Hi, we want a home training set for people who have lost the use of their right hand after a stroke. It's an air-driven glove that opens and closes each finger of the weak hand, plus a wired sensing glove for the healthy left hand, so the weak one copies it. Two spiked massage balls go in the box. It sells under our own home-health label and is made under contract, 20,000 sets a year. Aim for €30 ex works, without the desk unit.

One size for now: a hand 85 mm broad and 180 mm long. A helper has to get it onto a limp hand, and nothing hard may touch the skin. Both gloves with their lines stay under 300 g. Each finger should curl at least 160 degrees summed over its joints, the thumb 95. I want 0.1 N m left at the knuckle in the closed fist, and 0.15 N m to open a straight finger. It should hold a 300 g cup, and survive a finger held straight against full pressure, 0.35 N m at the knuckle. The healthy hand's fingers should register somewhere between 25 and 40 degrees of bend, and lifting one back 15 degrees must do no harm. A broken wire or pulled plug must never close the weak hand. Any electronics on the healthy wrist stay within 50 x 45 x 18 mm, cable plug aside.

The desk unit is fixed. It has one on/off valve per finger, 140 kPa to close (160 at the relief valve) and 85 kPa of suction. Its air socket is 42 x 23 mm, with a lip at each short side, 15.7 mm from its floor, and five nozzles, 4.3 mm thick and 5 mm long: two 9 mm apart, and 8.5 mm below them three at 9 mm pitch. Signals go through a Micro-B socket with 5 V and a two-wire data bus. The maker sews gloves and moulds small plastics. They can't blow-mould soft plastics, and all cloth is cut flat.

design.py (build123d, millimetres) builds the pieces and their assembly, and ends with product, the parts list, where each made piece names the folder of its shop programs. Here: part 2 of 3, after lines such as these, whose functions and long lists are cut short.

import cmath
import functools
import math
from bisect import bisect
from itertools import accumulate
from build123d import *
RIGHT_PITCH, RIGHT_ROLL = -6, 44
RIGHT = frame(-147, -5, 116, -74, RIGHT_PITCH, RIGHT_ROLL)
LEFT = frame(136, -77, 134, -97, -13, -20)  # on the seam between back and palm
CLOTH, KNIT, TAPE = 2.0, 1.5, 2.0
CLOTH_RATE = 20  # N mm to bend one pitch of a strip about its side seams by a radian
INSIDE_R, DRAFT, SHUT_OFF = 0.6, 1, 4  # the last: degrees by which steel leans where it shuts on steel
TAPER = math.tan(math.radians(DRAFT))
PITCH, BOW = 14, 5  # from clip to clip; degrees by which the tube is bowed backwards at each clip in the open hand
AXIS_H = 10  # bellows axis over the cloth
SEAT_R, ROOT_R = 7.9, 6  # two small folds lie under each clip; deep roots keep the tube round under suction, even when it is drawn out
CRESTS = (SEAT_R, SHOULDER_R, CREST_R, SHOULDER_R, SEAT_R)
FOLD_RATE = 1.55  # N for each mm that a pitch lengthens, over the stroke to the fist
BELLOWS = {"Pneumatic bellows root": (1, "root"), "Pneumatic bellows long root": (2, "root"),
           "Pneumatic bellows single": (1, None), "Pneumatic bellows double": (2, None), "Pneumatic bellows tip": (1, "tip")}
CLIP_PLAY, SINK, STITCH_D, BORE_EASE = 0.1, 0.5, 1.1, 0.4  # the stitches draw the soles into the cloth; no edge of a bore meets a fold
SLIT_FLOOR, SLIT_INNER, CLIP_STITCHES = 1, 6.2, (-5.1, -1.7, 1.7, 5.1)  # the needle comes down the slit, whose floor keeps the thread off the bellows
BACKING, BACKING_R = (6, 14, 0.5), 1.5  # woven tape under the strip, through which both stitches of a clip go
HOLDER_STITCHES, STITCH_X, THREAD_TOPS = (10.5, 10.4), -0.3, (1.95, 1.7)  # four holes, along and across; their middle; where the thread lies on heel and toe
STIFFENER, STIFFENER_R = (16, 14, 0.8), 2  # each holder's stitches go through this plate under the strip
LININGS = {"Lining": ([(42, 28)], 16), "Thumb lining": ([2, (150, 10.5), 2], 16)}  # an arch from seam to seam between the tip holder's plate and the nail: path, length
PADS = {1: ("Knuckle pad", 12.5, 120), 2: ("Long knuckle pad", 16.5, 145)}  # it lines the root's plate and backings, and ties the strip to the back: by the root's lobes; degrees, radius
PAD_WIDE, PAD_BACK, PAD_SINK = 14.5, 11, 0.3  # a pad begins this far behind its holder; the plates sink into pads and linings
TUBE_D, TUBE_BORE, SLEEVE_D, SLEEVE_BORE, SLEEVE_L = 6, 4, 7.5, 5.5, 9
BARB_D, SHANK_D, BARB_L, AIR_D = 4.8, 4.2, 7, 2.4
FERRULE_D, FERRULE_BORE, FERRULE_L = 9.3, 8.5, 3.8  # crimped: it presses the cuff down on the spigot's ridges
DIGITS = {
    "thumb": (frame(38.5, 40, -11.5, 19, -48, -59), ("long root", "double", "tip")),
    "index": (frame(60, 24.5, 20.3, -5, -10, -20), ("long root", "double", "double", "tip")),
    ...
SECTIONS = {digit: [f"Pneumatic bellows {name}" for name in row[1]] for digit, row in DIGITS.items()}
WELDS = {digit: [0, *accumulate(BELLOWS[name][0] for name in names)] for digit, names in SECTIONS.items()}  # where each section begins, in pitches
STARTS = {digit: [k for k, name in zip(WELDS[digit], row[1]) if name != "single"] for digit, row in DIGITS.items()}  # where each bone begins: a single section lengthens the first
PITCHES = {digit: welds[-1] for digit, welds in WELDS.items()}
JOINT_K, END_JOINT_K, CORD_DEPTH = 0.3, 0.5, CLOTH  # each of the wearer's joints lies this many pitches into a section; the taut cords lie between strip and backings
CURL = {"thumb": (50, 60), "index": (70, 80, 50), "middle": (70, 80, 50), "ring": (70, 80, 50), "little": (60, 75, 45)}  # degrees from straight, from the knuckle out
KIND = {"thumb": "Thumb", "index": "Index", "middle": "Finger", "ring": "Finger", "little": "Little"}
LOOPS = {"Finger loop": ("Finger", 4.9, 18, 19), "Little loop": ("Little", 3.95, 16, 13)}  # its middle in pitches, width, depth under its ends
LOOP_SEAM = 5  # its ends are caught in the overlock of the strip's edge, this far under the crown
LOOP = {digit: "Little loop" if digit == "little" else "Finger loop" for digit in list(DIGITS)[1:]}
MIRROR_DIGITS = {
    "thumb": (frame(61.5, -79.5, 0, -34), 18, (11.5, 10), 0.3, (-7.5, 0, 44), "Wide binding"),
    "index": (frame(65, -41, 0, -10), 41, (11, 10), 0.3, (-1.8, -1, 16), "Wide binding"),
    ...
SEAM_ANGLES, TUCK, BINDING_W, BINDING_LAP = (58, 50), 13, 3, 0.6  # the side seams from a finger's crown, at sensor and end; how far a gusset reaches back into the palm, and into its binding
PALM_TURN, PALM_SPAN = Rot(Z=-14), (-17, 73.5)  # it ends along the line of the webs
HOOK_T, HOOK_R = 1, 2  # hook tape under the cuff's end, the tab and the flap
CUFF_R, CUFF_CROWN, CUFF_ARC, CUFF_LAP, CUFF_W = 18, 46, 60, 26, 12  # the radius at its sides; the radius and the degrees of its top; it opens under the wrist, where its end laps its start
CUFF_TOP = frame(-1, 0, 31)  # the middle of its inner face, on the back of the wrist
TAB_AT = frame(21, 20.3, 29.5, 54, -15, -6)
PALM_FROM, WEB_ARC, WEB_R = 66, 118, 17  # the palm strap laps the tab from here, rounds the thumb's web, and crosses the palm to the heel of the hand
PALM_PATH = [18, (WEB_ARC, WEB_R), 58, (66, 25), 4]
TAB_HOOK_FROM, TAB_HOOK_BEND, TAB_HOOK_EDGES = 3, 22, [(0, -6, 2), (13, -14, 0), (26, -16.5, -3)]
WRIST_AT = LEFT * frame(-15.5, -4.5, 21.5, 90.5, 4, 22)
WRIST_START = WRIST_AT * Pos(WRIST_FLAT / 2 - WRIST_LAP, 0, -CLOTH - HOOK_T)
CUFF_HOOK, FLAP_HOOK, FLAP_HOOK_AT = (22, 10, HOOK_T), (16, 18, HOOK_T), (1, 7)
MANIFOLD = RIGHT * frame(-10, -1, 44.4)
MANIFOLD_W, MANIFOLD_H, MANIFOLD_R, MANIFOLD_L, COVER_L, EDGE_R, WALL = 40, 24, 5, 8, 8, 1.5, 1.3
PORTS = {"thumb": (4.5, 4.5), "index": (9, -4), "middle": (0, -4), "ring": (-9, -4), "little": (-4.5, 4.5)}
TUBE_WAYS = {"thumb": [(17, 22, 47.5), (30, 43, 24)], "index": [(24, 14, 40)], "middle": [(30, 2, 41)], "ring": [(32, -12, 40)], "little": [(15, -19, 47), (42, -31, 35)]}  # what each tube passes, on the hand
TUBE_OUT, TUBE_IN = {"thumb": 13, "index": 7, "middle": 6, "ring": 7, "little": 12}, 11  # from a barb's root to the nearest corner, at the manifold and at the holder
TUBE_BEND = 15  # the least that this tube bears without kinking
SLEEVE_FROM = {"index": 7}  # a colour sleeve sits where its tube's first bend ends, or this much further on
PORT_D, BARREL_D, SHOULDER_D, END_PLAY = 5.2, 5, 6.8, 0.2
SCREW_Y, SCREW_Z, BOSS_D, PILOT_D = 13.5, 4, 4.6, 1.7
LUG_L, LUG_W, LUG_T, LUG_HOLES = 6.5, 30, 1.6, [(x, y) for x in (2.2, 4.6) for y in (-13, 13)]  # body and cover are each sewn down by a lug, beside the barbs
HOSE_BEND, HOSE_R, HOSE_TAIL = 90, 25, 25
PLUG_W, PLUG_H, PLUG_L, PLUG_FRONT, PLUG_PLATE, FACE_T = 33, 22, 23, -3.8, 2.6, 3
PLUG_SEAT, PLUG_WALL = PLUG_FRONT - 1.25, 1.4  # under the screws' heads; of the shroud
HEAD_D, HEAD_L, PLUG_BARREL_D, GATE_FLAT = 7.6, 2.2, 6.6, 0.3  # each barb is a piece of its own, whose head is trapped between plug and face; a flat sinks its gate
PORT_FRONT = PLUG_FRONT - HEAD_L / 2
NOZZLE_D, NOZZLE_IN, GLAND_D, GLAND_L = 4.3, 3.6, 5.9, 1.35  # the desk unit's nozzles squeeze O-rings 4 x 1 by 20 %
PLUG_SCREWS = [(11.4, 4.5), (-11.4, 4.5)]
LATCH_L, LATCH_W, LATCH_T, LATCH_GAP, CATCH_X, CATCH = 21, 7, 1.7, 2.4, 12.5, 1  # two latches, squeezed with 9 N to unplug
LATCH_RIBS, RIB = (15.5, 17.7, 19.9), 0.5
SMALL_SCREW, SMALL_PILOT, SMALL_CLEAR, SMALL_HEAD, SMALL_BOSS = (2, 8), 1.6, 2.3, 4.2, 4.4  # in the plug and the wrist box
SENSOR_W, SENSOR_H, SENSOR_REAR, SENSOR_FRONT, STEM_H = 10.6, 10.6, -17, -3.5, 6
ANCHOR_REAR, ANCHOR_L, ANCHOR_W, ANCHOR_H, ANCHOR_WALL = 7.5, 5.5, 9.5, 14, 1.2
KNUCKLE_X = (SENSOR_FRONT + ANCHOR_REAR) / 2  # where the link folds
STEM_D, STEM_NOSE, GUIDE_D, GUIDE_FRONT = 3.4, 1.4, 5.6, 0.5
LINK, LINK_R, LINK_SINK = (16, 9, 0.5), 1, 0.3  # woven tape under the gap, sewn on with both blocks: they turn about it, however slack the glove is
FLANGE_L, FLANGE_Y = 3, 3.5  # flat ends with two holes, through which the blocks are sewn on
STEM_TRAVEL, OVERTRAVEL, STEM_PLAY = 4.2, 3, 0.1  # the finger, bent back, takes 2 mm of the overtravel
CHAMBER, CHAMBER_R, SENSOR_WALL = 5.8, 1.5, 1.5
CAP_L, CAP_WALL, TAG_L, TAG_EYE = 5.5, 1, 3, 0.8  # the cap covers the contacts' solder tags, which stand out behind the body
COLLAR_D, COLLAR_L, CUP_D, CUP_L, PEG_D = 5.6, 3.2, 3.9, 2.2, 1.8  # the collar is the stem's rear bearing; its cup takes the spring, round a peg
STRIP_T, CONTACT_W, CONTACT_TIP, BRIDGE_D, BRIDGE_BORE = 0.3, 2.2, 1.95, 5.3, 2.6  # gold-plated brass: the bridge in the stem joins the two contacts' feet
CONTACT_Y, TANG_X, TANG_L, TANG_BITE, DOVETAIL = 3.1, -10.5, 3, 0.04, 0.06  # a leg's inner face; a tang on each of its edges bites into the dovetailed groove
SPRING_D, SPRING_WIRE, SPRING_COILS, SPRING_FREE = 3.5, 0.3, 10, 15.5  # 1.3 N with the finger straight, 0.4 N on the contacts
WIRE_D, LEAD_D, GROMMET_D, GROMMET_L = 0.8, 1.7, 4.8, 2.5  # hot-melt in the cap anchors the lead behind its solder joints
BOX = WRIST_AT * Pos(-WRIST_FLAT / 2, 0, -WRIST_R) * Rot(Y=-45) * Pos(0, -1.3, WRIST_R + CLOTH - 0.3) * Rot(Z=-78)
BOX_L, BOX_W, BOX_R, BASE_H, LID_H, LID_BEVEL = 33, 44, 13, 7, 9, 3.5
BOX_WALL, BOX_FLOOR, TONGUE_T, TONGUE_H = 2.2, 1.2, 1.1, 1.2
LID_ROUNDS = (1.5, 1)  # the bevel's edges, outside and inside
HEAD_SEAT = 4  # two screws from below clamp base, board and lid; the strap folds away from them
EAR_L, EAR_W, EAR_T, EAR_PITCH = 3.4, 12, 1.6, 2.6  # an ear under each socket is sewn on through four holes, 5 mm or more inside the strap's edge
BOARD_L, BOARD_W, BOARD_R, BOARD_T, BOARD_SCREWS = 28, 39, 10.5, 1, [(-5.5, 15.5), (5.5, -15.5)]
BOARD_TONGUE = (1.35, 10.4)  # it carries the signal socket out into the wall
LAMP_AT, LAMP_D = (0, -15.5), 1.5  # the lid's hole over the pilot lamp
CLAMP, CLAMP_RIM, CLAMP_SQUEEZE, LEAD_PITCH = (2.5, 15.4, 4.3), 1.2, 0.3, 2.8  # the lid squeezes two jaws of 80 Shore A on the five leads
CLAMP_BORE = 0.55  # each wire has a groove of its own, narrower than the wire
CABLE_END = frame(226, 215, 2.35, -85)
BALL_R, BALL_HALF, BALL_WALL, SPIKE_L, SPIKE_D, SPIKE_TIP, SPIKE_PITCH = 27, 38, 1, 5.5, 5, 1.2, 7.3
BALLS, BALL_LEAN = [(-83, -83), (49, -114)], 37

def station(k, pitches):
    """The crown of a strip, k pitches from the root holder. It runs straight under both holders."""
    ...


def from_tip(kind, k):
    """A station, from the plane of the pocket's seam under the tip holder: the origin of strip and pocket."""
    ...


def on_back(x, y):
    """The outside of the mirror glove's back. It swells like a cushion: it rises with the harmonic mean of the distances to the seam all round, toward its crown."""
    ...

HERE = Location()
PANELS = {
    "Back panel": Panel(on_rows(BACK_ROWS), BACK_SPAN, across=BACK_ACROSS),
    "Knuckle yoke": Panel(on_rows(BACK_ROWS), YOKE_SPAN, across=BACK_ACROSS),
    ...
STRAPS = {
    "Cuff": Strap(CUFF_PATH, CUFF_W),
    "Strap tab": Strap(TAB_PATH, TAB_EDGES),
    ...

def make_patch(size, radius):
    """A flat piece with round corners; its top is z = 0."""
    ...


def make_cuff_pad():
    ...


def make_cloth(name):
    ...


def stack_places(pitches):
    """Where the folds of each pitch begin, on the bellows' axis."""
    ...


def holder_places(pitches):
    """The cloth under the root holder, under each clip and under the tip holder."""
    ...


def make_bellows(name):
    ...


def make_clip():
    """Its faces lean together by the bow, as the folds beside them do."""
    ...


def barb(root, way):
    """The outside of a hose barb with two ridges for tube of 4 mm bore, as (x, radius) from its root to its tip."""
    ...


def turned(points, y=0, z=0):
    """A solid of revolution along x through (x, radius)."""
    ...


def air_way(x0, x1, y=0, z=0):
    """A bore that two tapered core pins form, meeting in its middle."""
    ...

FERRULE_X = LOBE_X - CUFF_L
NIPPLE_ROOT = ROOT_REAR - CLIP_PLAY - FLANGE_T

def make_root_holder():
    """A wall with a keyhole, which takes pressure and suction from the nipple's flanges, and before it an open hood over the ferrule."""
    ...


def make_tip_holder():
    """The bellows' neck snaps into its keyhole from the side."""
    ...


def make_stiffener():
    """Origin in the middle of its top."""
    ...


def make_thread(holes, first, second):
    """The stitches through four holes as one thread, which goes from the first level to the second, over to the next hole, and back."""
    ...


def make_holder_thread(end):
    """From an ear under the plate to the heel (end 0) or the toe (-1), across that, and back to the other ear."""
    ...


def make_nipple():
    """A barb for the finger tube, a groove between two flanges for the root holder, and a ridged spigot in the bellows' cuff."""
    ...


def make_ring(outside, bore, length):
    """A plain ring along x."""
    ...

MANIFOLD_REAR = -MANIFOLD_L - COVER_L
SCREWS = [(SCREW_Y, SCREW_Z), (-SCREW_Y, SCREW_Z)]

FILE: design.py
def drafted_block(x0, x1, width, height, radius, grow=0, taper=TAPER):
    """A rounded block that has these sizes at x0, less or more by grow, and narrows toward x1."""
    less = abs(x1 - x0) * taper
    return loft([Plane.YZ.offset(x) * RectangleRounded(width + 2 * g, height + 2 * g, radius + g) for x, g in ((x0, grow), (x1, grow - less))], mode=Mode.PRIVATE)


def eased(room, axis, end):
    """A hollow with the edges of its floor rounded; end: 0 if the floor is lowest along the axis, -1 if highest."""
    room = room.solid()
    return room.fillet(INSIDE_R, room.faces().sort_by(axis)[end].edges())


def manifold_block(x, grow=0):
    return drafted_block(-MANIFOLD_L, x, MANIFOLD_W, MANIFOLD_H, MANIFOLD_R, grow)


def make_lug():
    """The lug on the manifold's front; the cover has the same on its rear."""
    with BuildPart() as lug:
        with BuildSketch(Plane.YZ.offset(-EDGE_R - 0.1)):
            with Locations((0, (LUG_T - MANIFOLD_H) / 2 + 0.25)):
                Rectangle(LUG_W, LUG_T)
        extrude(amount=LUG_L + EDGE_R + 0.1, taper=DRAFT)
        with Locations(*((x, y, -MANIFOLD_H / 2) for x, y in LUG_HOLES)):
            Cylinder(STITCH_D / 2, 4 * LUG_T, mode=Mode.SUBTRACT)
    return lug.part


def make_manifold_body():
    outside, inside, lug = manifold_block(0), eased(manifold_block(-WALL, -WALL), Axis.X, -1), make_lug()
    with BuildPart() as body:
        add(outside)
        fillet(body.faces().sort_by(Axis.X)[-1].edges(), EDGE_R)
        add(lug)
        add(inside, mode=Mode.SUBTRACT)
        for y, z in SCREWS:
            add(turned([(-WALL, BOSS_D / 2 + 0.15), (-MANIFOLD_L, BOSS_D / 2)], y, z))
            add(turned([(-WALL, PILOT_D / 2 - 0.12), (-MANIFOLD_L + 0.4, PILOT_D / 2), (-MANIFOLD_L, PILOT_D / 2 + 0.4)], y, z), mode=Mode.SUBTRACT)
        for y, z in PORTS.values():
            add(turned([(0, PORT_D / 2), (-WALL + 0.3, PORT_D / 2), (-WALL, PORT_D / 2 + 0.3)], y, z), mode=Mode.SUBTRACT)
    return body.part


def make_manifold_cover():
    outside, inside, lug = manifold_block(MANIFOLD_REAR), eased(manifold_block(MANIFOLD_REAR + WALL, -WALL), Axis.X, 0), make_lug()
    with BuildPart() as cover:
        add(outside)
        fillet(cover.faces().sort_by(Axis.X)[0].edges(), EDGE_R)
        add(Pos(MANIFOLD_REAR, 0, 0) * Rot(Z=180) * lug)
        add(inside, mode=Mode.SUBTRACT)
        for y, z in SCREWS:
            add(turned([(MANIFOLD_REAR + WALL, BOSS_D / 2 + 0.25), (-MANIFOLD_L, BOSS_D / 2 + 0.15)], y, z))
            add(turned([(MANIFOLD_REAR, 1.18), (-MANIFOLD_L, 1.29)], y, z), mode=Mode.SUBTRACT)
        for y, z in PORTS.values():
            add(turned([(MANIFOLD_REAR, PORT_D / 2), (MANIFOLD_REAR + WALL - 0.3, PORT_D / 2), (MANIFOLD_REAR + WALL, PORT_D / 2 + 0.3)], y, z), mode=Mode.SUBTRACT)
    return cover.part


def make_connector():
    """A double barb; its two shoulders are trapped between the manifold's walls. Origin in its middle."""
    half = -MANIFOLD_REAR / 2
    face = half - WALL - END_PLAY
    side = [(face - 2, BARREL_D / 2), (face - 1.2, SHOULDER_D / 2), (face, SHOULDER_D / 2), (face, BARREL_D / 2), (half, BARREL_D / 2), *barb(half, 1)]
    with BuildPart() as connector:
        add(turned([*((-x, r) for x, r in side[::-1]), *side]))
        add(air_way(-half - BARB_L, half + BARB_L), mode=Mode.SUBTRACT)
    return connector.part


def hollow(path):
    with BuildPart() as tube:
        with BuildSketch(Plane(path @ 0, z_dir=path % 0)):
            Circle(TUBE_D / 2)
            Circle(TUBE_BORE / 2, mode=Mode.SUBTRACT)
        sweep(path=path)
    return tube.part


def tube_corners(digit):
    """From the manifold's front to the root holder, in the manifold's coordinates."""
    start, end = Pos(0.3, *PORTS[digit]), MANIFOLD.inverse() * RIGHT * DIGITS[digit][0] * Pos(NIPPLE_ROOT - 0.3, 0, AXIS_H)
    places = [start, start * Pos(TUBE_OUT[digit], 0, 0), *(MANIFOLD.inverse() * RIGHT * Pos(p) for p in TUBE_WAYS[digit]), end * Pos(-TUBE_IN, 0, 0), end]
    return [p.position for p in places]


def bend_lead(u, v):
    """From a corner to where its bend begins."""
    return TUBE_BEND * math.tan(math.radians(u.get_angle(v)) / 2)


def make_finger_tube(digit):
    corners, edges = tube_corners(digit), []
    here = corners[0]
    for a, b, c in zip(corners, corners[1:], corners[2:]):
        u, v = (b - a).normalized(), (c - b).normalized()
        lead = bend_lead(u, v)
        edges += [Edge.make_line(here, b - u * lead), Edge.make_tangent_arc(b - u * lead, u, here := b + v * lead)]
    return hollow(Wire([*edges, Edge.make_line(here, corners[-1])]))


def sleeve_place(digit):
    a, b, c = tube_corners(digit)[:3]
    return MANIFOLD * Location(Plane(b + (c - b).normalized() * (bend_lead(b - a, c - b) + SLEEVE_FROM.get(digit, 0)), z_dir=c - b)) * Rot(Y=-90)


HOSE_AT = MANIFOLD * Pos(MANIFOLD_REAR - 0.3, 0, 0)
ROLL_SIN, ROLL_COS = math.sin(math.radians(RIGHT_ROLL)), math.cos(math.radians(RIGHT_ROLL))
PLUG_REST = (PLUG_W / 2 + LATCH_GAP + LATCH_T + CATCH + CATCH_X * TAPER) * ROLL_SIN + LATCH_W / 2 * ROLL_COS


def hose_places(drop):
    """The bundle's place at its start, through the bend down, through the bend that levels it, and at the plug."""
    turn = lambda angle, side: Pos(0, 0, -side * HOSE_R) * Rot(Y=-side * angle) * Pos(0, 0, side * HOSE_R)
    level, half = HOSE_BEND + RIGHT_PITCH, (0, 0.5, 1)
    down = [Rot(X=-RIGHT_ROLL) * Pos(-BARB_L, 0, 0) * turn(HOSE_BEND * k, 1) for k in half]
    up = [down[-1] * Pos(-drop, 0, 0) * turn(level * k, -1) for k in half]
    return [HERE, *(place * Rot(X=RIGHT_ROLL) for place in (*down, *up, up[-1] * Pos(-HOSE_TAIL, 0, 0)))]


HOSE = hose_places(((HOSE_AT * hose_places(0)[-1]).position.Z - PLUG_REST) / math.sin(math.radians(HOSE_BEND + RIGHT_PITCH)))


def make_hose_tube(digit):
    """One of the five tubes of the hose, from the manifold's rear to the plug."""
    p = [(place * Pos(0, *PORTS[digit])).position for place in HOSE]
    return hollow(Wire([Edge.make_line(*p[:2]), Edge.make_three_point_arc(*p[1:4]), Edge.make_line(*p[3:5]), Edge.make_three_point_arc(*p[4:7]), Edge.make_line(*p[6:])]))


def make_latch():
    """The plug's latch on its +y side: a root at the front, a ramp, a square catch, and a ribbed end to squeeze."""
    inner, outer, lean = PLUG_W / 2 + LATCH_GAP, PLUG_W / 2 + LATCH_GAP + LATCH_T, CATCH_X * TAPER
    with BuildPart() as latch:
        with BuildSketch(Plane.XY.offset(-LATCH_W / 2)) as side:
            Polygon((0, PLUG_W / 2 - 1), (PLUG_PLATE, PLUG_W / 2 - 1), (PLUG_PLATE, inner), (LATCH_L, inner + lean), (LATCH_L, outer + lean), (CATCH_X, outer + lean),
                    (CATCH_X, outer + lean + CATCH), (CATCH_X - 0.6, outer + lean + CATCH), (CATCH_X - 4, outer + lean - 0.05), (0, outer), align=None)
            fillet(side.vertices().sort_by_distance((PLUG_PLATE, inner))[0], INSIDE_R)
            with Locations(*((x, outer + lean) for x in LATCH_RIBS)):
                Circle(RIB)
        extrude(amount=LATCH_W)
        with BuildSketch(Plane.YZ):
            Rectangle(2 * PLUG_W, LATCH_W)
        extrude(amount=LATCH_L, taper=DRAFT, mode=Mode.INTERSECT)
    return latch.part


def make_hose_plug():
    """A shroud round five seats. Three ports under two key the plug in the desk unit's socket."""
    floor, latch, pilot_end = PLUG_FRONT + PLUG_PLATE, make_latch(), PLUG_FRONT + SMALL_SCREW[1] - 0.6
    outside, inside = drafted_block(PLUG_FRONT, PLUG_L, PLUG_W, PLUG_H, MANIFOLD_R), eased(drafted_block(PLUG_L, floor, PLUG_W, PLUG_H, MANIFOLD_R, -PLUG_WALL), Axis.X, 0)
    seat = [(PLUG_FRONT, HEAD_D), (PORT_FRONT + HEAD_L + 0.05, HEAD_D), (PORT_FRONT + HEAD_L + 0.05, PLUG_BARREL_D), (floor, PLUG_BARREL_D)]
    with BuildPart() as plug:
        add(outside)
        with Locations(*(Pos(PLUG_FRONT, 0, 0) * Rot(X=turn) for turn in (0, 180))):
            add(latch)
        add(inside, mode=Mode.SUBTRACT)
        for y, z in PORTS.values():
            add(turned([(x, d / 2 + 0.1) for x, d in seat], y, z), mode=Mode.SUBTRACT)
        for y, z in PLUG_SCREWS:
            add(turned([(floor, SMALL_BOSS / 2 + 0.1), (pilot_end + 1.2, SMALL_BOSS / 2)], y, z))
            add(turned([(PLUG_FRONT, SMALL_PILOT / 2 + 0.3), (PLUG_FRONT + 0.3, SMALL_PILOT / 2), (pilot_end, SMALL_PILOT / 2 - 0.08)], y, z), mode=Mode.SUBTRACT)
    return plug.part


def make_plug_barb():
    """A barb whose head holds the gland for an O-ring."""
    step, gland = PORT_FRONT + HEAD_L, [(0, GLAND_D + 0.2), (0.1, GLAND_D), (GLAND_L, GLAND_D), (GLAND_L, NOZZLE_D + 0.3), (NOZZLE_IN, NOZZLE_D + 0.2)]
    with BuildPart() as port:
        add(turned([(PORT_FRONT, HEAD_D / 2), (step, HEAD_D / 2), (step, PLUG_BARREL_D / 2), (0, PLUG_BARREL_D / 2), *barb(0, 1)]))
        add(turned([(PORT_FRONT + x, d / 2) for x, d in gland]), mode=Mode.SUBTRACT)
        add(air_way(PORT_FRONT + NOZZLE_IN, BARB_L), mode=Mode.SUBTRACT)
        split(bisect_by=Plane.XZ.offset(GATE_FLAT - HEAD_D / 2))
    return port.part


def make_plug_face():
    """It shuts the barbs and their O-rings in, and leads the nozzles into them."""
    front = PLUG_FRONT - FACE_T
    outside = drafted_block(PLUG_FRONT, front, PLUG_W, PLUG_H, MANIFOLD_R)
    way_in = [(front, NOZZLE_D + 1.6), (front + 0.6, NOZZLE_D + 0.4), (PORT_FRONT, NOZZLE_D + 0.3), (PORT_FRONT, HEAD_D + 0.2), (PLUG_FRONT, HEAD_D + 0.2)]
    with BuildPart() as face:
        add(outside)
        chamfer(face.faces().sort_by(Axis.X)[0].edges(), 0.6)
        for y, z in PORTS.values():
            add(turned([(x, d / 2) for x, d in way_in], y, z), mode=Mode.SUBTRACT)
        for y, z in PLUG_SCREWS:
            add(turned([(front, SMALL_HEAD / 2), (PLUG_SEAT, SMALL_HEAD / 2), (PLUG_SEAT, SMALL_CLEAR / 2), (PLUG_FRONT, SMALL_CLEAR / 2)], y, z), mode=Mode.SUBTRACT)
    return face.part


def make_o_ring():
    with BuildPart() as ring:
        Torus(2.5, 0.5)
    return ring.part


def make_tapping_screw(d, length):
    with BuildPart() as screw:
        with BuildSketch(Plane.XZ):
            Polygon((0, -length), (0.2, -length), (d / 2, 0.8 * d - length), (d / 2, 0), (0.95 * d, 0), (0.95 * d, 0.48 * d), (0.65 * d, 0.83 * d), (0, 0.83 * d), align=None)
        revolve(axis=Axis.Z)
        with Locations((0, 0, 0.83 * d)):
            for turn in (0, 90):
                Box(d, 0.22 * d, 0.8 * d, rotation=(0, 0, turn), mode=Mode.SUBTRACT)
    return screw.part


# ================================================================ sensors of the mirror glove
CHAMBER_FRONT = SENSOR_FRONT - SENSOR_WALL
BRIDGE_X = CHAMBER_FRONT - 2 * STRIP_T - STEM_TRAVEL  # its rear face, which lies on the collar
CUP_X = BRIDGE_X - COLLAR_L + CUP_L
CAP_FLOOR, CAP_REAR = SENSOR_REAR - TAG_L - 0.2, SENSOR_REAR - CAP_L  # the floor seats the spring, and backs the tags
SPRING_L = round(CUP_X - CAP_FLOOR, 2)
CAP_PLUG = BRIDGE_X - COLLAR_L - OVERTRAVEL - SENSOR_REAR
GROOVE_W = CONTACT_W + 0.1  # at the chamber's front wall
TANG_W = round(GROOVE_W + (CHAMBER_FRONT - TANG_X - TANG_L / 2) * TAPER + DOVETAIL + 2 * TANG_BITE, 2)
SOLE_Z = LINK[2] - LINK_SINK - 0.1  # both blocks over the finger's cloth
BODY_FLANGES = [(SENSOR_REAR, -1, CAP_L + FLANGE_L), (SENSOR_FRONT, 1, FLANGE_L)]  # root, way, reach
ANCHOR_FLANGES = [(ANCHOR_REAR, -1, FLANGE_L), (ANCHOR_REAR + ANCHOR_L, 1, FLANGE_L)]
STEM_TIP = ANCHOR_REAR + STEM_H * TAPER  # its round nose touches the anchor


def flange_holes(flanges):
    return [(root + way * (reach - FLANGE_L / 2), y) for root, way, reach in flanges for y in (-FLANGE_Y, FLANGE_Y)]


def dovetails(grow):
    """The section of both contacts' grooves, across the chamber."""
    side = [(CHAMBER / 2 - 0.1, GROOVE_W / 2), (CONTACT_Y + STRIP_T, GROOVE_W / 2 + DOVETAIL)]
    corners = [(y + grow, way * (z + grow)) for way in (-1, 1) for y, z in side[::-way]]
    return Polygon(*corners, *((-y, -z) for y, z in corners), align=None, mode=Mode.PRIVATE)


def make_sensor_body():
    outside = Pos(0, 0, SENSOR_H / 2) * drafted_block(SENSOR_REAR, SENSOR_FRONT, SENSOR_W, SENSOR_H, 1.2)
    chamber = Pos(0, 0, STEM_H) * drafted_block(CHAMBER_FRONT, SENSOR_REAR, CHAMBER, CHAMBER, CHAMBER_R, taper=-TAPER / 2)
    grooves = loft([Plane.YZ.offset(x) * Pos(0, STEM_H) * dovetails((CHAMBER_FRONT - x) * TAPER / 2) for x in (CHAMBER_FRONT, SENSOR_REAR)], mode=Mode.PRIVATE)
    rear = Pos(0, 0, SENSOR_WALL / 2) * drafted_block(SENSOR_REAR, SENSOR_REAR - BODY_FLANGES[0][2], SENSOR_W - 0.2, SENSOR_WALL, 0.3)
    front = Pos(0, 0, SENSOR_WALL / 2 + 0.3) * drafted_block(SENSOR_FRONT, SENSOR_FRONT + FLANGE_L, SENSOR_W - 0.55, SENSOR_WALL, 0.3)
    with BuildPart() as body:
        add([outside, rear, front])
        add(turned([(SENSOR_FRONT, GUIDE_D / 2), (GUIDE_FRONT, GUIDE_D / 2 - 0.05)], z=STEM_H))
        add([chamber, grooves], mode=Mode.SUBTRACT)
        add(turned([(GUIDE_FRONT, STEM_D / 2 + STEM_PLAY), (CHAMBER_FRONT, STEM_D / 2 + STEM_PLAY + 0.04)], z=STEM_H), mode=Mode.SUBTRACT)
        with Locations(*flange_holes(BODY_FLANGES)):
            Cylinder(STITCH_D / 2, 3 * SENSOR_WALL, mode=Mode.SUBTRACT)
    return body.part


def cap_room():
    """What the core forms in the cap: the spring's bore, a pocket for each tag with its solder joint, and the flat way for the two wires."""
    width = SENSOR_W - 2 * CAP_WALL
    rows = [(CAP_REAR - GROMMET_L, LEAD_D + 0.3, 1.1), (CAP_REAR, LEAD_D + 1.7, 1.15), (CAP_FLOOR, width - 0.2, 1.2), (SENSOR_REAR + CAP_PLUG, width - 0.1, 1.3)]
    funnel = loft([Plane.YZ.offset(x) * Pos(0, STEM_H) * RectangleRounded(wide, high, 0.5) for x, wide, high in rows], ruled=True, mode=Mode.PRIVATE)
    with BuildPart() as room:
        with BuildSketch(Plane.YZ.offset(SENSOR_REAR)):
            with Locations((0, STEM_H)):
                RectangleRounded(width, CHAMBER, 0.5)
                Rectangle(CHAMBER + 0.05, CHAMBER, mode=Mode.SUBTRACT)
        extrude(amount=CAP_FLOOR - SENSOR_REAR, taper=DRAFT / 2)
        add([funnel, turned([(CAP_FLOOR, CUP_D / 2), (SENSOR_REAR + CAP_PLUG, CUP_D / 2 + 0.05)], z=STEM_H)])
    return room.part


def make_sensor_cap():
    """Its two jaws enter the chamber and stop the collar."""
    room, block = cap_room(), Pos(0, 0, STEM_H) * drafted_block(SENSOR_REAR, CAP_REAR, SENSOR_W, 2 * (STEM_H - SENSOR_WALL) - 0.1, 1.2)
    with BuildPart() as cap:
        add(block)
        with BuildSketch(Plane.YZ.offset(SENSOR_REAR)):
            with Locations((0, STEM_H)):
                RectangleRounded(CHAMBER + 0.05, CHAMBER + 0.05, CHAMBER_R)
        extrude(amount=CAP_PLUG)
        add(turned([(CAP_REAR, GROMMET_D / 2), (CAP_REAR - GROMMET_L, GROMMET_D / 2 - 0.5)], z=STEM_H))
        add(room, mode=Mode.SUBTRACT)
    return cap.part


def make_stem():
    """Its round nose bears on the anchor. It is moulded through the bridge, which lies shut in between shank and collar."""
    rear, seat, nose = BRIDGE_X - COLLAR_L, BRIDGE_BORE / 2, STEM_D / 2
    with BuildPart() as stem:
        with BuildSketch(Plane.XY.offset(STEM_H)) as half:
            Polygon((STEM_TIP, 0), (STEM_TIP, nose - 0.08), (BRIDGE_X + STRIP_T, nose + 0.04), (BRIDGE_X + STRIP_T, seat), (BRIDGE_X, seat),
                    (BRIDGE_X, COLLAR_D / 2 - 0.04), (rear, COLLAR_D / 2), (rear, CUP_D / 2), (CUP_X, CUP_D / 2 - 0.05),
                    (CUP_X, PEG_D / 2 + 0.05), (rear, PEG_D / 2), (rear, 0), align=None)
            fillet(half.vertices().sort_by_distance((STEM_TIP, nose))[0], STEM_NOSE)
        revolve(axis=Axis((0, 0, STEM_H), (1, 0, 0)))
    return stem.part


def make_bridge():
    with BuildPart() as bridge:
        with BuildSketch():
            Circle(BRIDGE_D / 2)
            Circle(BRIDGE_BORE / 2, mode=Mode.SUBTRACT)
        extrude(amount=STRIP_T)
    return bridge.part


def tang():
    """The corners of a tang on a contact's edge, as (x, from the leg's middle): steep behind, so that it does not back out."""
    return [(TANG_X - 0.1, CONTACT_W / 2), (TANG_X, TANG_W / 2), (TANG_X + TANG_L / 2, TANG_W / 2), (TANG_X + TANG_L, CONTACT_W / 2)]


def make_contact():
    """An L: its foot lies on the front wall and its leg in the body's groove. The wire is soldered to the outside of its tag before it goes in.
    Origin on the stem's axis."""
    tail, outer = SENSOR_REAR - TAG_L, CONTACT_Y + STRIP_T
    with BuildPart() as contact:
        with BuildSketch() as side:
            Polygon((tail, CONTACT_Y), (CHAMBER_FRONT - STRIP_T, CONTACT_Y), (CHAMBER_FRONT - STRIP_T, CONTACT_TIP), (CHAMBER_FRONT, CONTACT_TIP), (CHAMBER_FRONT, outer), (tail, outer), align=None)
            fillet(side.vertices().sort_by_distance((CHAMBER_FRONT, outer))[0], 2 * STRIP_T)
            fillet(side.vertices().sort_by_distance((CHAMBER_FRONT - STRIP_T, CONTACT_Y))[0], STRIP_T)
        extrude(amount=CONTACT_W / 2, both=True)
        with BuildSketch(Plane.XZ.offset(-outer)):
            Polygon(*((x, -z) for x, z in tang()), *tang()[::-1], align=None)
        extrude(amount=STRIP_T)
        with BuildSketch(Plane.XZ.offset(-outer)):
            with Locations((tail + TAG_L / 2, 0)):
                Circle(TAG_EYE / 2)
        extrude(amount=STRIP_T, mode=Mode.SUBTRACT)
    return contact.part


def make_spring():
    with BuildPart() as spring:
        with BuildSketch():
            Circle(SPRING_D / 2)
            Circle(SPRING_D / 2 - SPRING_WIRE, mode=Mode.SUBTRACT)
        extrude(amount=SPRING_L)
    return spring.part


def make_anchor():
    """A thin upright block, hollow from below, on two flanges."""
    middle = ANCHOR_REAR + ANCHOR_L / 2
    with BuildPart() as anchor:
        with BuildSketch():
            with Locations((middle, 0)):
                RectangleRounded(ANCHOR_L, ANCHOR_W, 1.5)
        extrude(amount=ANCHOR_H, taper=DRAFT)
        fillet(anchor.faces().sort_by(Axis.Z)[-1].edges(), 1)
        with BuildSketch():
            with Locations((middle, 0)):
                RectangleRounded(ANCHOR_L + 2 * FLANGE_L, SENSOR_W, 1)
        extrude(amount=ANCHOR_WALL)
        with BuildSketch():
            with Locations((middle, 0)):
                RectangleRounded(ANCHOR_L - 2 * ANCHOR_WALL, ANCHOR_W - 2 * ANCHOR_WALL, 1)
        extrude(amount=ANCHOR_H - ANCHOR_WALL, taper=DRAFT, mode=Mode.SUBTRACT)
        fillet(anchor.faces(Select.LAST).sort_by(Axis.Z)[-1].edges(), INSIDE_R)
        with Locations(*flange_holes(ANCHOR_FLANGES)):
            Cylinder(STITCH_D / 2, 3 * ANCHOR_WALL, mode=Mode.SUBTRACT)
    return anchor.part


# ================================================================ wrist box
LEAD_SOCKET = (4.1, 15.8, 4.3)  # JST GH, 10 poles, side entry
SIGNAL_SOCKET = (5, 7.5, 2.45)  # USB Micro-B
LEAD_PLUG_L, POLE_PITCH, PLUG_GRIP = 2.8, 1.25, 0.04
SHELL_L, SHELL_IN, MOULDING = 5.4, 3.5, (15, 13, 7.5)  # the Micro-B plug's shell, and how far it goes in; the moulding behind it
PLUG_TAIL = Pos(23, 0, SIGNAL_SOCKET[2] / 2)
LEAD_MOUTH, SIGNAL_MOUTH = 8, BOX_L / 2 - 0.5  # the lead plug latches inside the box, before the lid goes on
BOARD_Z = BASE_H - BOARD_T
CLAMP_X = BOX_L / 2 - BOX_WALL - 0.1  # the lead clamp's rim bears on the inside of the wall


def box_block(z0, z1, grow=0, bevel=0):
    """The wrist box's outline from its seam at z0, drafted toward z1, where it ends in a bevel."""
    way = math.copysign(1, z1 - z0)
    less = (abs(z1 - z0) - bevel) * TAPER * 2
    levels = [(z0, grow), (z1 - way * bevel, grow - less), *([(z1, grow - less - bevel)] if bevel else [])]
    return loft([Plane.XY.offset(z) * RectangleRounded(BOX_L + 2 * g, BOX_W + 2 * g, BOX_R + g) for z, g in levels], ruled=True, mode=Mode.PRIVATE)


def socket_ways():
    """The room through the wall for the lead clamp and for the signal socket, from the seam upward."""
    ways = []
    for way, width, height in ((1, CLAMP[1] - 0.6, CLAMP[2] - CLAMP_SQUEEZE - 0.3), (-1, *SIGNAL_SOCKET[1:])):
        opening = Wire.make_polygon([(0, -width / 2 - 0.4, 0), (0, width / 2 + 0.4, 0), (0, width / 2 + 0.2, height + 0.3), (0, -width / 2 - 0.2, height + 0.3)])
        ways.append(Solid.extrude(Face(opening), (way * BOX_L, 0, 0)))
    return ways


def make_ear():
    """The base's ear on its +x side, on a pad that leans the other way than the wall."""
    wall = BOX_L / 2
    with BuildPart() as ear:
        with BuildSketch(Plane.XZ):
            Polygon((wall - 1.5, 0), (wall + EAR_L, 0), (wall + EAR_L, EAR_T), (wall + 0.15, EAR_T), (wall + 0.05, BASE_H), (wall - 1.5, BASE_H), align=None)
        extrude(amount=EAR_W, both=True)
        with BuildSketch(Plane.YZ):
            Polygon((0, 0), (EAR_W / 2, 0), (EAR_W / 2, EAR_T), (EAR_W / 2 + (BASE_H - EAR_T) * math.tan(math.radians(SHUT_OFF)), BASE_H), (0, BASE_H), align=None)
            mirror(about=Plane.YZ)
        extrude(amount=BOX_L, mode=Mode.INTERSECT)
        fillet(ear.faces().sort_by(Axis.X)[-1].edges().filter_by(Axis.Z), 1.5)
        with Locations((wall + EAR_L / 2, 0, 0)), GridLocations(0, EAR_PITCH, 1, 4):
            Cylinder(STITCH_D / 2, 3 * EAR_T, mode=Mode.SUBTRACT)
    return ear.part

def make_box_base():
    outside, inside = box_block(BASE_H, 0, bevel=1), box_block(BASE_H, BOX_FLOOR, -BOX_WALL, INSIDE_R)
    tongue = box_block(0, TONGUE_H, TONGUE_T - BOX_WALL) - box_block(TONGUE_H, 0, 0.05 - BOX_WALL) - socket_ways()
    ear = make_ear()
    with BuildPart() as base:
        add(outside)
        with PolarLocations(0, 2):
            add(ear)
        with Locations((0, 0, BASE_H)):
            add(tongue)
        add(inside, mode=Mode.SUBTRACT)
        with Locations((-BOX_L / 2, 0, BOARD_Z - 0.1)):  # room for the board's tongue and the socket's lip
            Box(3 * BOX_WALL, BOARD_TONGUE[1] + 0.6, BOARD_T + TONGUE_H + 0.2, align=(Align.CENTER, Align.CENTER, Align.MIN), mode=Mode.SUBTRACT)
        with BuildSketch(Plane.XY.offset(BOX_FLOOR)):
            with Locations(*BOARD_SCREWS):
                Circle(SMALL_HEAD / 2 + 1.4)
            with Locations((BOARD_L / 2 - 4, 0), (4 - BOARD_L / 2, 0)):
                Rectangle(1.2, 14)
        extrude(amount=BOARD_Z - BOX_FLOOR, taper=DRAFT)
        with BuildSketch():
            with Locations(*BOARD_SCREWS):
                Circle(SMALL_HEAD / 2 + 0.1)
        extrude(amount=HEAD_SEAT, taper=DRAFT, mode=Mode.SUBTRACT)
        with BuildSketch(Plane.XY.offset(HEAD_SEAT)):
            with Locations(*BOARD_SCREWS):
                Circle(SMALL_CLEAR / 2)
        extrude(amount=BOARD_Z - HEAD_SEAT, mode=Mode.SUBTRACT)
    return base.part


def make_box_lid():
    outside, inside = box_block(0, LID_H, bevel=LID_BEVEL), box_block(0, LID_H - BOX_FLOOR, -BOX_WALL, LID_BEVEL - 1.2)
    rebate = box_block(0, TONGUE_H + 0.2, TONGUE_T - BOX_WALL + 0.1)
    outside, inside = (block.fillet(radius, [edge for level in block.edges().filter_by(Plane.XY).group_by(Axis.Z)[1:] for edge in level]) for block, radius in zip((outside, inside), LID_ROUNDS))
    with BuildPart() as lid:
        add(outside)
        for room in (inside, rebate, *socket_ways()):
            add(room, mode=Mode.SUBTRACT)
        with BuildSketch():
            with Locations(*BOARD_SCREWS):
                Circle(SMALL_BOSS / 2)
        extrude(amount=LID_H - BOX_FLOOR + 0.1, taper=-DRAFT)
        for x, y in BOARD_SCREWS:
            add(Pos(x, y) * Rot(Y=-90) * turned([(0, SMALL_PILOT / 2 + 0.3), (0.3, SMALL_PILOT / 2), (LID_H - BOX_FLOOR, SMALL_PILOT / 2 - 0.08)]), mode=Mode.SUBTRACT)
        with Locations((*LAMP_AT, LID_H)):
            Cylinder(LAMP_D / 2, 2 * BOX_FLOOR + 0.2, mode=Mode.SUBTRACT)
    return lid.part


def wire_y(lead, side):
    """Where one of a lead's two wires lies in the clamp."""
    return (lead - len(DIGITS) // 2) * LEAD_PITCH + side * (LEAD_D - WIRE_D) / 2


def make_lead_clamp():
    """One of the two jaws, with a rim on each side of the box's wall. Origin under the inner rim's front face."""
    length, width, height = CLAMP
    with BuildPart() as clamp:
        Box(length, width, height / 2, align=(Align.MIN, Align.CENTER, Align.MIN))
        with Locations((-CLAMP_RIM, 0, 0), (length, 0, 0)):
            Box(CLAMP_RIM, width + 2 * CLAMP_RIM, height / 2, align=(Align.MIN, Align.CENTER, Align.MIN))
        with BuildSketch(Plane.YZ):
            with Locations(*((wire_y(lead, side), height / 2) for lead in range(len(DIGITS)) for side in (-1, 1))):
                Circle(CLAMP_BORE / 2)
        extrude(amount=length + CLAMP_RIM, both=True, mode=Mode.SUBTRACT)
    return clamp.part


def make_board():
    with BuildPart() as board:
        with BuildSketch():
            RectangleRounded(BOARD_L, BOARD_W, BOARD_R)
            with Locations((-BOARD_L / 2, 0)):
                Rectangle(*BOARD_TONGUE, align=(Align.MAX, Align.CENTER))
            with Locations(*BOARD_SCREWS):
                Circle(1.1, mode=Mode.SUBTRACT)
        extrude(amount=BOARD_T)
    return board.part


def make_socket(size, wall, floor):
    """Origin under its mouth, which faces +x."""
    with BuildPart() as socket:
        Box(*size, align=(Align.MAX, Align.CENTER, Align.MIN))
        with Locations((0, 0, wall)):
            Box(size[0] - floor, size[1] - 2 * wall, size[2] - 2 * wall, align=(Align.MAX, Align.CENTER, Align.MIN), mode=Mode.SUBTRACT)
    return socket.part


def make_lead_plug():
    with BuildPart() as plug:
        with Locations((1 - LEAD_SOCKET[0], 0, 0.6)):
            Box(LEAD_SOCKET[0] - 1 + LEAD_PLUG_L, LEAD_SOCKET[1] - 1.2 + PLUG_GRIP, LEAD_SOCKET[2] - 1.2, align=(Align.MIN, Align.CENTER, Align.MIN))
        with BuildSketch(Plane.YZ.offset(LEAD_PLUG_L)):
            with Locations((0, LEAD_SOCKET[2] / 2)), GridLocations(POLE_PITCH, 0, 2 * len(DIGITS), 1):
                Rectangle(1, 1.6)
        extrude(amount=-1.5, mode=Mode.SUBTRACT)
    return plug.part


def make_signal_plug():
    middle = SIGNAL_SOCKET[2] / 2
    with BuildPart() as plug:
        with BuildSketch(Plane.YZ.offset(SHELL_L - SHELL_IN)):
            with Locations((0, middle)):
                RectangleRounded(*MOULDING[1:], 2.5)
        extrude(amount=MOULDING[0])
        chamfer(plug.faces().sort_by(Axis.X)[-1].edges(), 2)
        with Locations((-SHELL_IN, 0, middle)):
            Box(SHELL_L, SIGNAL_SOCKET[1] - 0.6 + PLUG_GRIP, SIGNAL_SOCKET[2] - 0.6, align=(Align.MIN, Align.CENTER, Align.CENTER))
        add(turned([(MOULDING[0], 2.9), (PLUG_TAIL.position.X, 2.1)], z=middle))
    return plug.part


# ================================================================ balls
def spikes():
    """Foot and direction of each spike: rings from pole to pole, each turned half a pitch against the last."""
    meridian = Edge.make_ellipse(BALL_HALF, BALL_R, start_angle=0, end_angle=180)
    rings, out = round(meridian.length / SPIKE_PITCH), []
    for i in range(rings):
        p = meridian @ ((i + 0.5) / rings)
        count = round(2 * math.pi * p.Y / SPIKE_PITCH / 1.08)
        for k in range(count):
            turn = 360 * (k + i / 2) / count
            out.append((Vector(p.Y, 0, p.X).rotate(Axis.Z, turn), Vector(p.Y / BALL_R**2, 0, p.X / BALL_HALF**2).normalized().rotate(Axis.Z, turn)))
    return out


def ovoid(less):
    with BuildPart() as egg:
        with BuildSketch(Plane.XZ):
            Ellipse(BALL_R - less, BALL_HALF - less)
            split(bisect_by=Plane.YZ)
        revolve(axis=Axis.Z)
    return egg.part


@functools.cache
def spiked():
    cones = [Solid.make_cone(SPIKE_D / 2, SPIKE_TIP / 2, SPIKE_L + 0.6, Plane(foot - way * 0.6, z_dir=way)) for foot, way in spikes()]
    egg = ovoid(0)
    with BuildPart() as outside:
        add(egg)
        add(cones)
    return outside.part


@functools.cache
def make_ball():
    outside, inside = spiked(), ovoid(BALL_WALL)
    with BuildPart() as ball:
        add(outside)
        add(inside, mode=Mode.SUBTRACT)
    return ball.part


def ball_place(at):
    """Resting on its lowest spike."""
    tilt = Rot(X=-BALL_LEAN)
    rim = lambda way: SPIKE_TIP / 2 * math.sqrt(1 - way.Z**2)
    low = min((tilt * Pos(foot + way * SPIKE_L)).position.Z - rim((tilt * Pos(way)).position) for foot, way in spikes())
    return Pos(*at, -low) * tilt


# ================================================================ where things lie
@functools.cache
def under_sensor(digit):
    """The cloth under a sensor's gap. The sensor lies on the cloth under its anchor, and on the highest place under its body."""
    place, (beside, turn, roll) = MIRROR_DIGITS[digit][0], MIRROR_DIGITS[digit][4]
    cloth = lambda x: on_back(*tuple((place * Pos(0, beside) * Rot(Z=turn) * Pos(x, 0)).position)[:2])
    along = min(((cloth(ANCHOR_REAR) - cloth(x)).normalized() for x in (CAP_REAR - FLANGE_L / 2, SENSOR_REAR, SENSOR_REAR / 2)), key=lambda way: way.Z)
    return LEFT * Location(Plane(cloth(ANCHOR_REAR), along, along.cross(Vector(0, 0, 1).cross(along)))) * Pos(-ANCHOR_REAR, 0, 0) * Rot(X=roll)


def binding_place(digit):
    _, length, (_, radius), lean, *_ = MIRROR_DIGITS[digit]
    depth = radius * math.cos(math.radians(SEAM_ANGLES[1]))
    return on_mirror(digit) * Pos(length + BINDING_W / 2 - BINDING_LAP, lean * depth, -depth) * rolled(180, radius - KNIT)


FINGERS = list(DIGITS)[1:]
on_root = lambda d: RIGHT * DIGITS[d][0]
on_digit = lambda d, k: on_root(d) * station(k, PITCHES[d])
on_holders = lambda d: [on_root(d) * place for place in holder_places(PITCHES[d])]
on_section = lambda d, i: on_root(d) * stack_places(PITCHES[d])[WELDS[d][i]]
section_places = lambda name: [on_section(d, i) for d in DIGITS for i, section in enumerate(SECTIONS[d]) if section == name]
on_tip = lambda d: on_root(d) * from_tip(KIND[d], 0).inverse()
on_joint = lambda d, i: on_digit(d, STARTS[d][i + 1] + (JOINT_K if i + 1 < len(CURL[d]) else END_JOINT_K)) * Pos(0, 0, -CORD_DEPTH)
rolled = lambda angle, radius: Rot(X=angle) * Pos(0, 0, radius) * Rot(Z=90)  # where a piece begins that is rolled about the x axis
loop_place = lambda d: on_digit(d, LOOPS[LOOP[d]][1]) * Pos(0, 0, -LOOP_SEAM) * rolled(-90, STRAPS[LOOP[d]].path[1][1])
under_plate = lambda d, end: on_holders(d)[end] * Pos(0, 0, PAD_SINK - CLOTH - SINK - STIFFENER[2])
pad_place = lambda d: under_plate(d, 0) * Pos(-PAD_BACK, 0, 0) * Rot(X=180)
lining_place = lambda d, name: under_plate(d, -1) * Pos(STITCH_X, 0, -KNIT) * Rot(Z=90) * STRAPS[name].at(STRAPS[name].length / 2).inverse()
plate_place = lambda d, end: on_holders(d)[end] * Pos(STITCH_X, 0, -CLOTH - SINK)
on_mirror = lambda d: LEFT * MIRROR_DIGITS[d][0]
sensor_place = lambda d: under_sensor(d) * Pos(0, 0, SOLE_Z)
CUFF_AT = CUFF_TOP * Rot(Z=-90) * STRAPS["Cuff"].at(sum(STRAPS["Cuff"].lengths[:3]) - STRAPS["Cuff"].lengths[2] / 2).inverse()
PALM_AT = TAB_AT * STRAPS["Strap tab"].at(PALM_FROM) * Pos(0, 0, -CLOTH)
GUARD_AT = PALM_AT * Pos(PALM_PATH[0], 0, -CLOTH) * STRAPS["Web guard"].at(sum(STRAPS["Web guard"].lengths[:2])).inverse()
PLUG_AT = HOSE_AT * HOSE[-1] * Pos(-0.3, 0, 0)
LEAD_PORT, SIGNAL_PORT = BOX * Pos(LEAD_MOUTH, 0, BASE_H), BOX * Rot(Z=180) * Pos(SIGNAL_MOUTH, 0, BASE_H)

if __name__ == "__main__":
    clip, root_holder, tip_holder, stiffener = make_clip(), make_root_holder(), make_tip_holder(), make_stiffener()
    clip_thread, root_thread, tip_thread = make_thread([(0, y) for y in CLIP_STITCHES], -CLOTH - BACKING[2], SLIT_FLOOR), make_holder_thread(0), make_holder_thread(-1)
    nipple, connector, plug_barb, o_ring = make_nipple(), make_connector(), make_plug_barb(), make_o_ring()
    ferrule, sleeve = make_ring(FERRULE_D, FERRULE_BORE, FERRULE_L), make_ring(SLEEVE_D, SLEEVE_BORE, SLEEVE_L)
    sensor_body, sensor_cap, stem, spring, bridge, contact = make_sensor_body(), make_sensor_cap(), make_stem(), make_spring(), make_bridge(), make_contact()
    anchor, link, backing, jaw = make_anchor(), make_patch(LINK, LINK_R), make_patch(BACKING, BACKING_R), make_lead_clamp()
    manifold_screw, small_screw = make_tapping_screw(2.2, 13), make_tapping_screw(*SMALL_SCREW)
    assembly = Compound(children=[
        RIGHT * make_cloth("Back panel"),  # Back panel-1
        RIGHT * make_cloth("Knuckle yoke"),  # Knuckle yoke-1
        RIGHT * CUFF_AT * make_cloth("Cuff"),  # Cuff-1
        RIGHT * CUFF_AT * Pos(CUFF_LAP / 2, 0, CLOTH + HOOK_T) * make_patch(CUFF_HOOK, HOOK_R),  # Cuff hook-1
        RIGHT * CUFF_TOP * Pos(-CUFF_W / 2, 0, 0) * make_cuff_pad(),  # Cuff pad-1
        RIGHT * TAB_AT * make_cloth("Strap tab"),  # Strap tab-1
        RIGHT * TAB_AT * Pos(TAB_HOOK_FROM, 0, -HOOK_T) * make_cloth("Tab hook"),  # Tab hook-1
        RIGHT * PALM_AT * make_cloth("Palm strap"),  # Palm strap-1
        RIGHT * GUARD_AT * make_cloth("Web guard"),  # Web guard-1
        on_tip("thumb") * make_cloth("Thumb strip"),  # Thumb strip-1
        on_tip("index") * make_cloth("Index strip"),  # Index strip-1
        *[on_tip(d) * make_cloth("Finger strip") for d in FINGERS[1:3]],  # Finger strip
        on_tip("little") * make_cloth("Little strip"),  # Little strip-1
        *[loop_place(d) * make_cloth("Finger loop") for d in FINGERS[:3]],  # Finger loop
        loop_place("little") * make_cloth("Little loop"),  # Little loop-1
        on_tip("thumb") * make_cloth("Thumb pocket"),  # Thumb pocket-1
        *[on_tip(d) * make_cloth("Fingertip pocket") for d in FINGERS[:3]],  # Fingertip pocket
        on_tip("little") * make_cloth("Little pocket"),  # Little pocket-1
        *[pad_place(d) * make_cloth("Long knuckle pad") for d in ("thumb", "index")],  # Long knuckle pad
        *[pad_place(d) * make_cloth("Knuckle pad") for d in FINGERS[1:]],  # Knuckle pad
        *[plate_place(d, end) * stiffener for d in DIGITS for end in (0, -1)],  # Stiffener
        lining_place("thumb", "Thumb lining") * make_cloth("Thumb lining"),  # Thumb lining-1
        *[lining_place(d, "Lining") * make_cloth("Lining") for d in FINGERS],  # Lining
        *[place * make_bellows("Pneumatic bellows root") for place in section_places("Pneumatic bellows root")],  # Pneumatic bellows root
        *[place * make_bellows("Pneumatic bellows long root") for place in section_places("Pneumatic bellows long root")],  # Pneumatic bellows long root
        *[place * make_bellows("Pneumatic bellows double") for place in section_places("Pneumatic bellows double")],  # Pneumatic bellows double
        *[place * make_bellows("Pneumatic bellows single") for place in section_places("Pneumatic bellows single")],  # Pneumatic bellows single
        *[place * make_bellows("Pneumatic bellows tip") for place in section_places("Pneumatic bellows tip")],  # Pneumatic bellows tip
        *[on_root(d) * Pos(0, 0, AXIS_H) * nipple for d in DIGITS],  # Nipple
        *[on_root(d) * Pos(FERRULE_X, 0, AXIS_H) * ferrule for d in DIGITS],  # Ferrule
        *[on_root(d) * root_holder for d in DIGITS],  # Root holder
        *[place * clip for d in DIGITS for place in on_holders(d)[1:-1]],  # Clip
        *[place * Pos(0, 0, -CLOTH) * backing for d in DIGITS for place in on_holders(d)[1:-1]],  # Backing
        *[on_holders(d)[-1] * tip_holder for d in DIGITS],  # Tip holder
        *[place * clip_thread for d in DIGITS for place in on_holders(d)[1:-1]],  # Clip thread
        *[on_root(d) * root_thread for d in DIGITS],  # Root thread
        *[on_holders(d)[-1] * tip_thread for d in DIGITS],  # Tip thread
        MANIFOLD * make_manifold_body(),  # Manifold body-1
        MANIFOLD * make_manifold_cover(),  # Manifold cover-1
        *[MANIFOLD * Pos(MANIFOLD_REAR, y, z) * Rot(Y=-90) * manifold_screw for y, z in SCREWS],  # Manifold screw
        *[MANIFOLD * Pos(MANIFOLD_REAR / 2, *PORTS[d]) * connector for d in DIGITS],  # Connector
        MANIFOLD * make_finger_tube("thumb"),  # Thumb tube-1
        MANIFOLD * make_finger_tube("index"),  # Index tube-1
        MANIFOLD * make_finger_tube("middle"),  # Middle tube-1
        MANIFOLD * make_finger_tube("ring"),  # Ring tube-1
        MANIFOLD * make_finger_tube("little"),  # Little tube-1
        sleeve_place("thumb") * sleeve,  # Red sleeve-1
        sleeve_place("index") * sleeve,  # Yellow sleeve-1
        sleeve_place("middle") * sleeve,  # White sleeve-1
        sleeve_place("ring") * sleeve,  # Green sleeve-1
        sleeve_place("little") * sleeve,  # Blue sleeve-1
        HOSE_AT * make_hose_tube("thumb"),  # Thumb hose-1
        HOSE_AT * make_hose_tube("index"),  # Index hose-1
        HOSE_AT * make_hose_tube("middle"),  # Middle hose-1
        HOSE_AT * make_hose_tube("ring"),  # Ring hose-1
        HOSE_AT * make_hose_tube("little"),  # Little hose-1
        PLUG_AT * make_hose_plug(),  # Hose plug-1
        *[PLUG_AT * Pos(0, *PORTS[d]) * plug_barb for d in DIGITS],  # Plug barb
        *[PLUG_AT * Pos(PORT_FRONT + GLAND_L / 2, *PORTS[d]) * Rot(Y=90) * o_ring for d in DIGITS],  # O-ring
        PLUG_AT * make_plug_face(),  # Plug face-1
        *[PLUG_AT * Pos(PLUG_SEAT, y, z) * Rot(Y=-90) * small_screw for y, z in PLUG_SCREWS],  # Plug screw
        LEFT * make_cloth("Mirror back"),  # Mirror back-1
        LEFT * PALM_TURN * make_cloth("Mirror palm"),  # Mirror palm-1
        WRIST_START * make_cloth("Wrist strap"),  # Wrist strap-1
        WRIST_AT * Pos(FLAP_HOOK_AT) * make_patch(FLAP_HOOK, HOOK_R),  # Flap hook-1
        on_mirror("thumb") * make_cloth("Mirror thumb gusset"),  # Mirror thumb gusset-1
        on_mirror("index") * make_cloth("Mirror index gusset"),  # Mirror index gusset-1
        on_mirror("middle") * make_cloth("Mirror middle gusset"),  # Mirror middle gusset-1
        on_mirror("ring") * make_cloth("Mirror ring gusset"),  # Mirror ring gusset-1
        on_mirror("little") * make_cloth("Mirror little gusset"),  # Mirror little gusset-1
        *[binding_place(d) * make_cloth("Wide binding") for d in list(DIGITS)[:3]],  # Wide binding
        binding_place("ring") * make_cloth("Middle binding"),  # Middle binding-1
        binding_place("little") * make_cloth("Narrow binding"),  # Narrow binding-1
        *[sensor_place(d) * sensor_body for d in DIGITS],  # Sensor body
        *[sensor_place(d) * sensor_cap for d in DIGITS],  # Sensor cap
        *[sensor_place(d) * Pos(0, 0, STEM_H) * Rot(X=turn) * contact for d in DIGITS for turn in (0, 180)],  # Contact
        *[sensor_place(d) * Pos(CAP_FLOOR, 0, STEM_H) * Rot(Y=90) * spring for d in DIGITS],  # Stem spring
        *[sensor_place(d) * stem for d in DIGITS],  # Stem
        *[sensor_place(d) * Pos(BRIDGE_X, 0, STEM_H) * Rot(Y=90) * bridge for d in DIGITS],  # Bridge
        *[sensor_place(d) * anchor for d in DIGITS],  # Anchor
        *[under_sensor(d) * Pos(KNUCKLE_X, 0, LINK[2] - LINK_SINK) * link for d in DIGITS],  # Link
        BOX * make_box_base(),  # Box base-1
        BOX * Pos(0, 0, BASE_H) * make_box_lid(),  # Box lid-1
        BOX * Pos(0, 0, BOARD_Z) * make_board(),  # Junction board-1
        *[BOX * Pos(x, y, HEAD_SEAT) * Rot(X=180) * small_screw for x, y in BOARD_SCREWS],  # Box screw
        LEAD_PORT * make_socket(LEAD_SOCKET, 0.6, 1),  # Lead socket-1
        LEAD_PORT * make_lead_plug(),  # Lead plug-1
        *[BOX * Pos(CLAMP_X, 0, BASE_H + z) * Rot(X=turn) * jaw for z, turn in ((0, 0), (CLAMP[2], 180))],  # Lead clamp
        SIGNAL_PORT * make_socket(SIGNAL_SOCKET, 0.3, 1.5),  # Signal socket-1
        *[place * make_signal_plug() for place in (SIGNAL_PORT, CABLE_END)],  # Signal plug
        *[ball_place(at) * make_ball() for at in BALLS],  # Ball
    ])

    # ---- Pieces
    BLUE, BLACK, SEAM = "#1040b8 fabric", "black fabric", "#2f5578 fabric"
    COLOURS = {"thumb": ("Red", "#e0404c"), "index": ("Yellow", "#e0c020"), "middle": ("White", "#f0f0f0"), "ring": ("Green", "#30b8a0"), "little": ("Blue", "#2c80d0")}
    cloths = [*PANELS, *STRAPS]
    black_cloths = ["Back panel", "Cuff", "Cuff pad", *LININGS, *(pad[0] for pad in PADS.values()), "Backing", "Link", "Cuff hook", "Flap hook", "Mirror palm", *(name for name in cloths if name.endswith(("gusset", "binding", "hook")))]

    def made(names, material, finish, **more):
        return {name: {"folder": name.lower().replace(" ", "_"), "material": material, "finish": finish, **more} for name in names}

    air_tube = {"bought": "PU air tube 6 x 4, 8 bar, cut to length", "material": "TPU", "finish": "black rubber", "tube": TUBE_D}
    pieces = {
        **made([name for name in cloths if name not in black_cloths], "fabric", BLUE),
        **made(black_cloths, "fabric", BLACK),
        **made(BELLOWS, "TPU", "black rubber"),
        **made(["Clip", "Root holder", "Tip holder"], "acetal (POM)", "white plastic"),
        **made(["Nipple", "Connector", "Hose plug", "Plug barb", "Plug face", "Stem"], "acetal (POM)", "black plastic"),
        **made(["Manifold body", "Manifold cover", "Sensor body", "Sensor cap", "Anchor", "Box base", "Box lid"], "ABS", "black plastic"),
        **made(["Lead clamp"], "TPE", "black rubber"),
        **made(["Stiffener"], "aluminium 5052-H32", "aluminium"),
        **made(["Contact", "Bridge"], "brass C260", "gold"),
        **made(["Stem spring"], "stainless steel 304", "stainless steel"),
        **made(["Junction board"], "FR4", "green"),
        **{f"{colour} sleeve": {"folder": "sleeve", "material": "silicone", "finish": f"{shade} rubber"} for colour, shade in COLOURS.values()},
        **{f"{d.capitalize()} {kind}": dict(air_tube) for d in DIGITS for kind in ("tube", "hose")},
        **{f"{name} thread": {"bought": "bonded polyester sewing thread, Tex 210", "material": "fabric", "finish": "white fabric"} for name in ("Clip", "Root", "Tip")},
        "Ball": {"bought": "spiked massage ball 65 x 87, hollow soft PVC", "material": "PVC", "finish": "#22b0ea plastic", "prop": True},
        "Manifold screw": {"bought": "TAPPING 2.2x13"},
        "Box screw": {"bought": "TAPPING 2x8"},
        "Plug screw": {"bought": "TAPPING 2x8"},
        "O-ring": {"bought": "ORING 4x1"},
        "Ferrule": {"bought": "crimp ferrule for hose of 10 mm, aluminium", "material": "aluminium 3003-H14", "finish": "aluminium"},
        "Lead socket": {"bought": "JST GH socket SM10B-GHS-TB, 10 poles, 1 A", "finish": "black plastic", "grams": 0.3},
        "Lead plug": {"bought": "JST GH plug GHR-10V-S, 10 poles, 1 A", "finish": "black plastic", "grams": 0.3},
        "Signal socket": {"bought": "USB Micro-B socket, 5 V 1.8 A", "finish": "stainless steel", "grams": 0.3},
        "Signal plug": {"bought": "USB Micro-B plug, moulded on its cable, 5 V", "finish": "black plastic", "grams": 3},
    }

    counts = {}

    def copy(name):
        """The next copy of a piece."""
        counts[name] = counts.get(name, 0) + 1
        return f"{name}-{counts[name]}"

    def each(name, count=len(DIGITS)):
        return [f"{name}-{n}" for n in range(1, count + 1)]

    def point(place, x=0, y=0, z=0):
        return [round(v, 3) for v in (place * Pos(x, y, z)).position]

    def way(place, x=0, y=0, z=0):
        return [round(v, 5) for v in (place * Pos(x, y, z)).position - place.position]

    def put(names, place, x=0, y=0, z=0, travel=30):
        return {"put": [names] if isinstance(names, str) else names, "from": way(place, x, y, z), "travel": travel}

    def sewn(*pairs):
        return [[a, b, "sew"] for a, b in pairs]

    bodies, curls, digit_steps = {"hands": ["Back panel-1"]}, {}, {}
    joins, joints, limbs, slings, drives, tools, stops, followers, springs, flows, cables, order = ([] for _ in range(12))

    # ---- Driven glove
    # One air channel drives a digit. It is listed at the knuckle; the same air bends the joints beyond
    FOLD_R = (sum(CRESTS) / len(CRESTS) + ROOT_R) / 2
    THRUST = math.pi * FOLD_R**2 / 1000  # N for each kPa: 23 N at work, and 14 N of suction, which stacks the folds in the open hand

    def stroke(d, i):
        """Degrees from the backward bow of the open hand to the fist."""
        return BOW * ([*STARTS[d], PITCHES[d]][i + 2] - STARTS[d][i + 1]) + CURL[d][i]

    def torque(d, kpa):
        """N m that a digit has left for the finger in the full fist, where folds and cloth resist the most. The lever is the bellows' height over the cord."""
        angle, lever = math.radians(sum(stroke(d, i) for i in range(len(CURL[d]))) / PITCHES[d]), AXIS_H + CORD_DEPTH
        push = kpa * THRUST - FOLD_RATE * lever * angle
        return round((push * lever - (FOLD_RATE * FOLD_R**2 / 2 + CLOTH_RATE) * angle) / 1000, 2)

    def cord(d, finish, points, first=None, last=None):
        """Through (body, point), along the way from the point before to the one after; the ends may have ways of their own."""
        places = [p for _, p in points]
        ways = [way(HERE, *(c - a).normalized()) for a, c in zip([places[0], *places], [*places[1:], places[-1]])]
        ways = [first or ways[0], *ways[1:-1], last or ways[-1]]
        return {"d": d, "finish": finish, "through": [[body, point(Pos(p)), w] for (body, p), w in zip(points, ways)]}
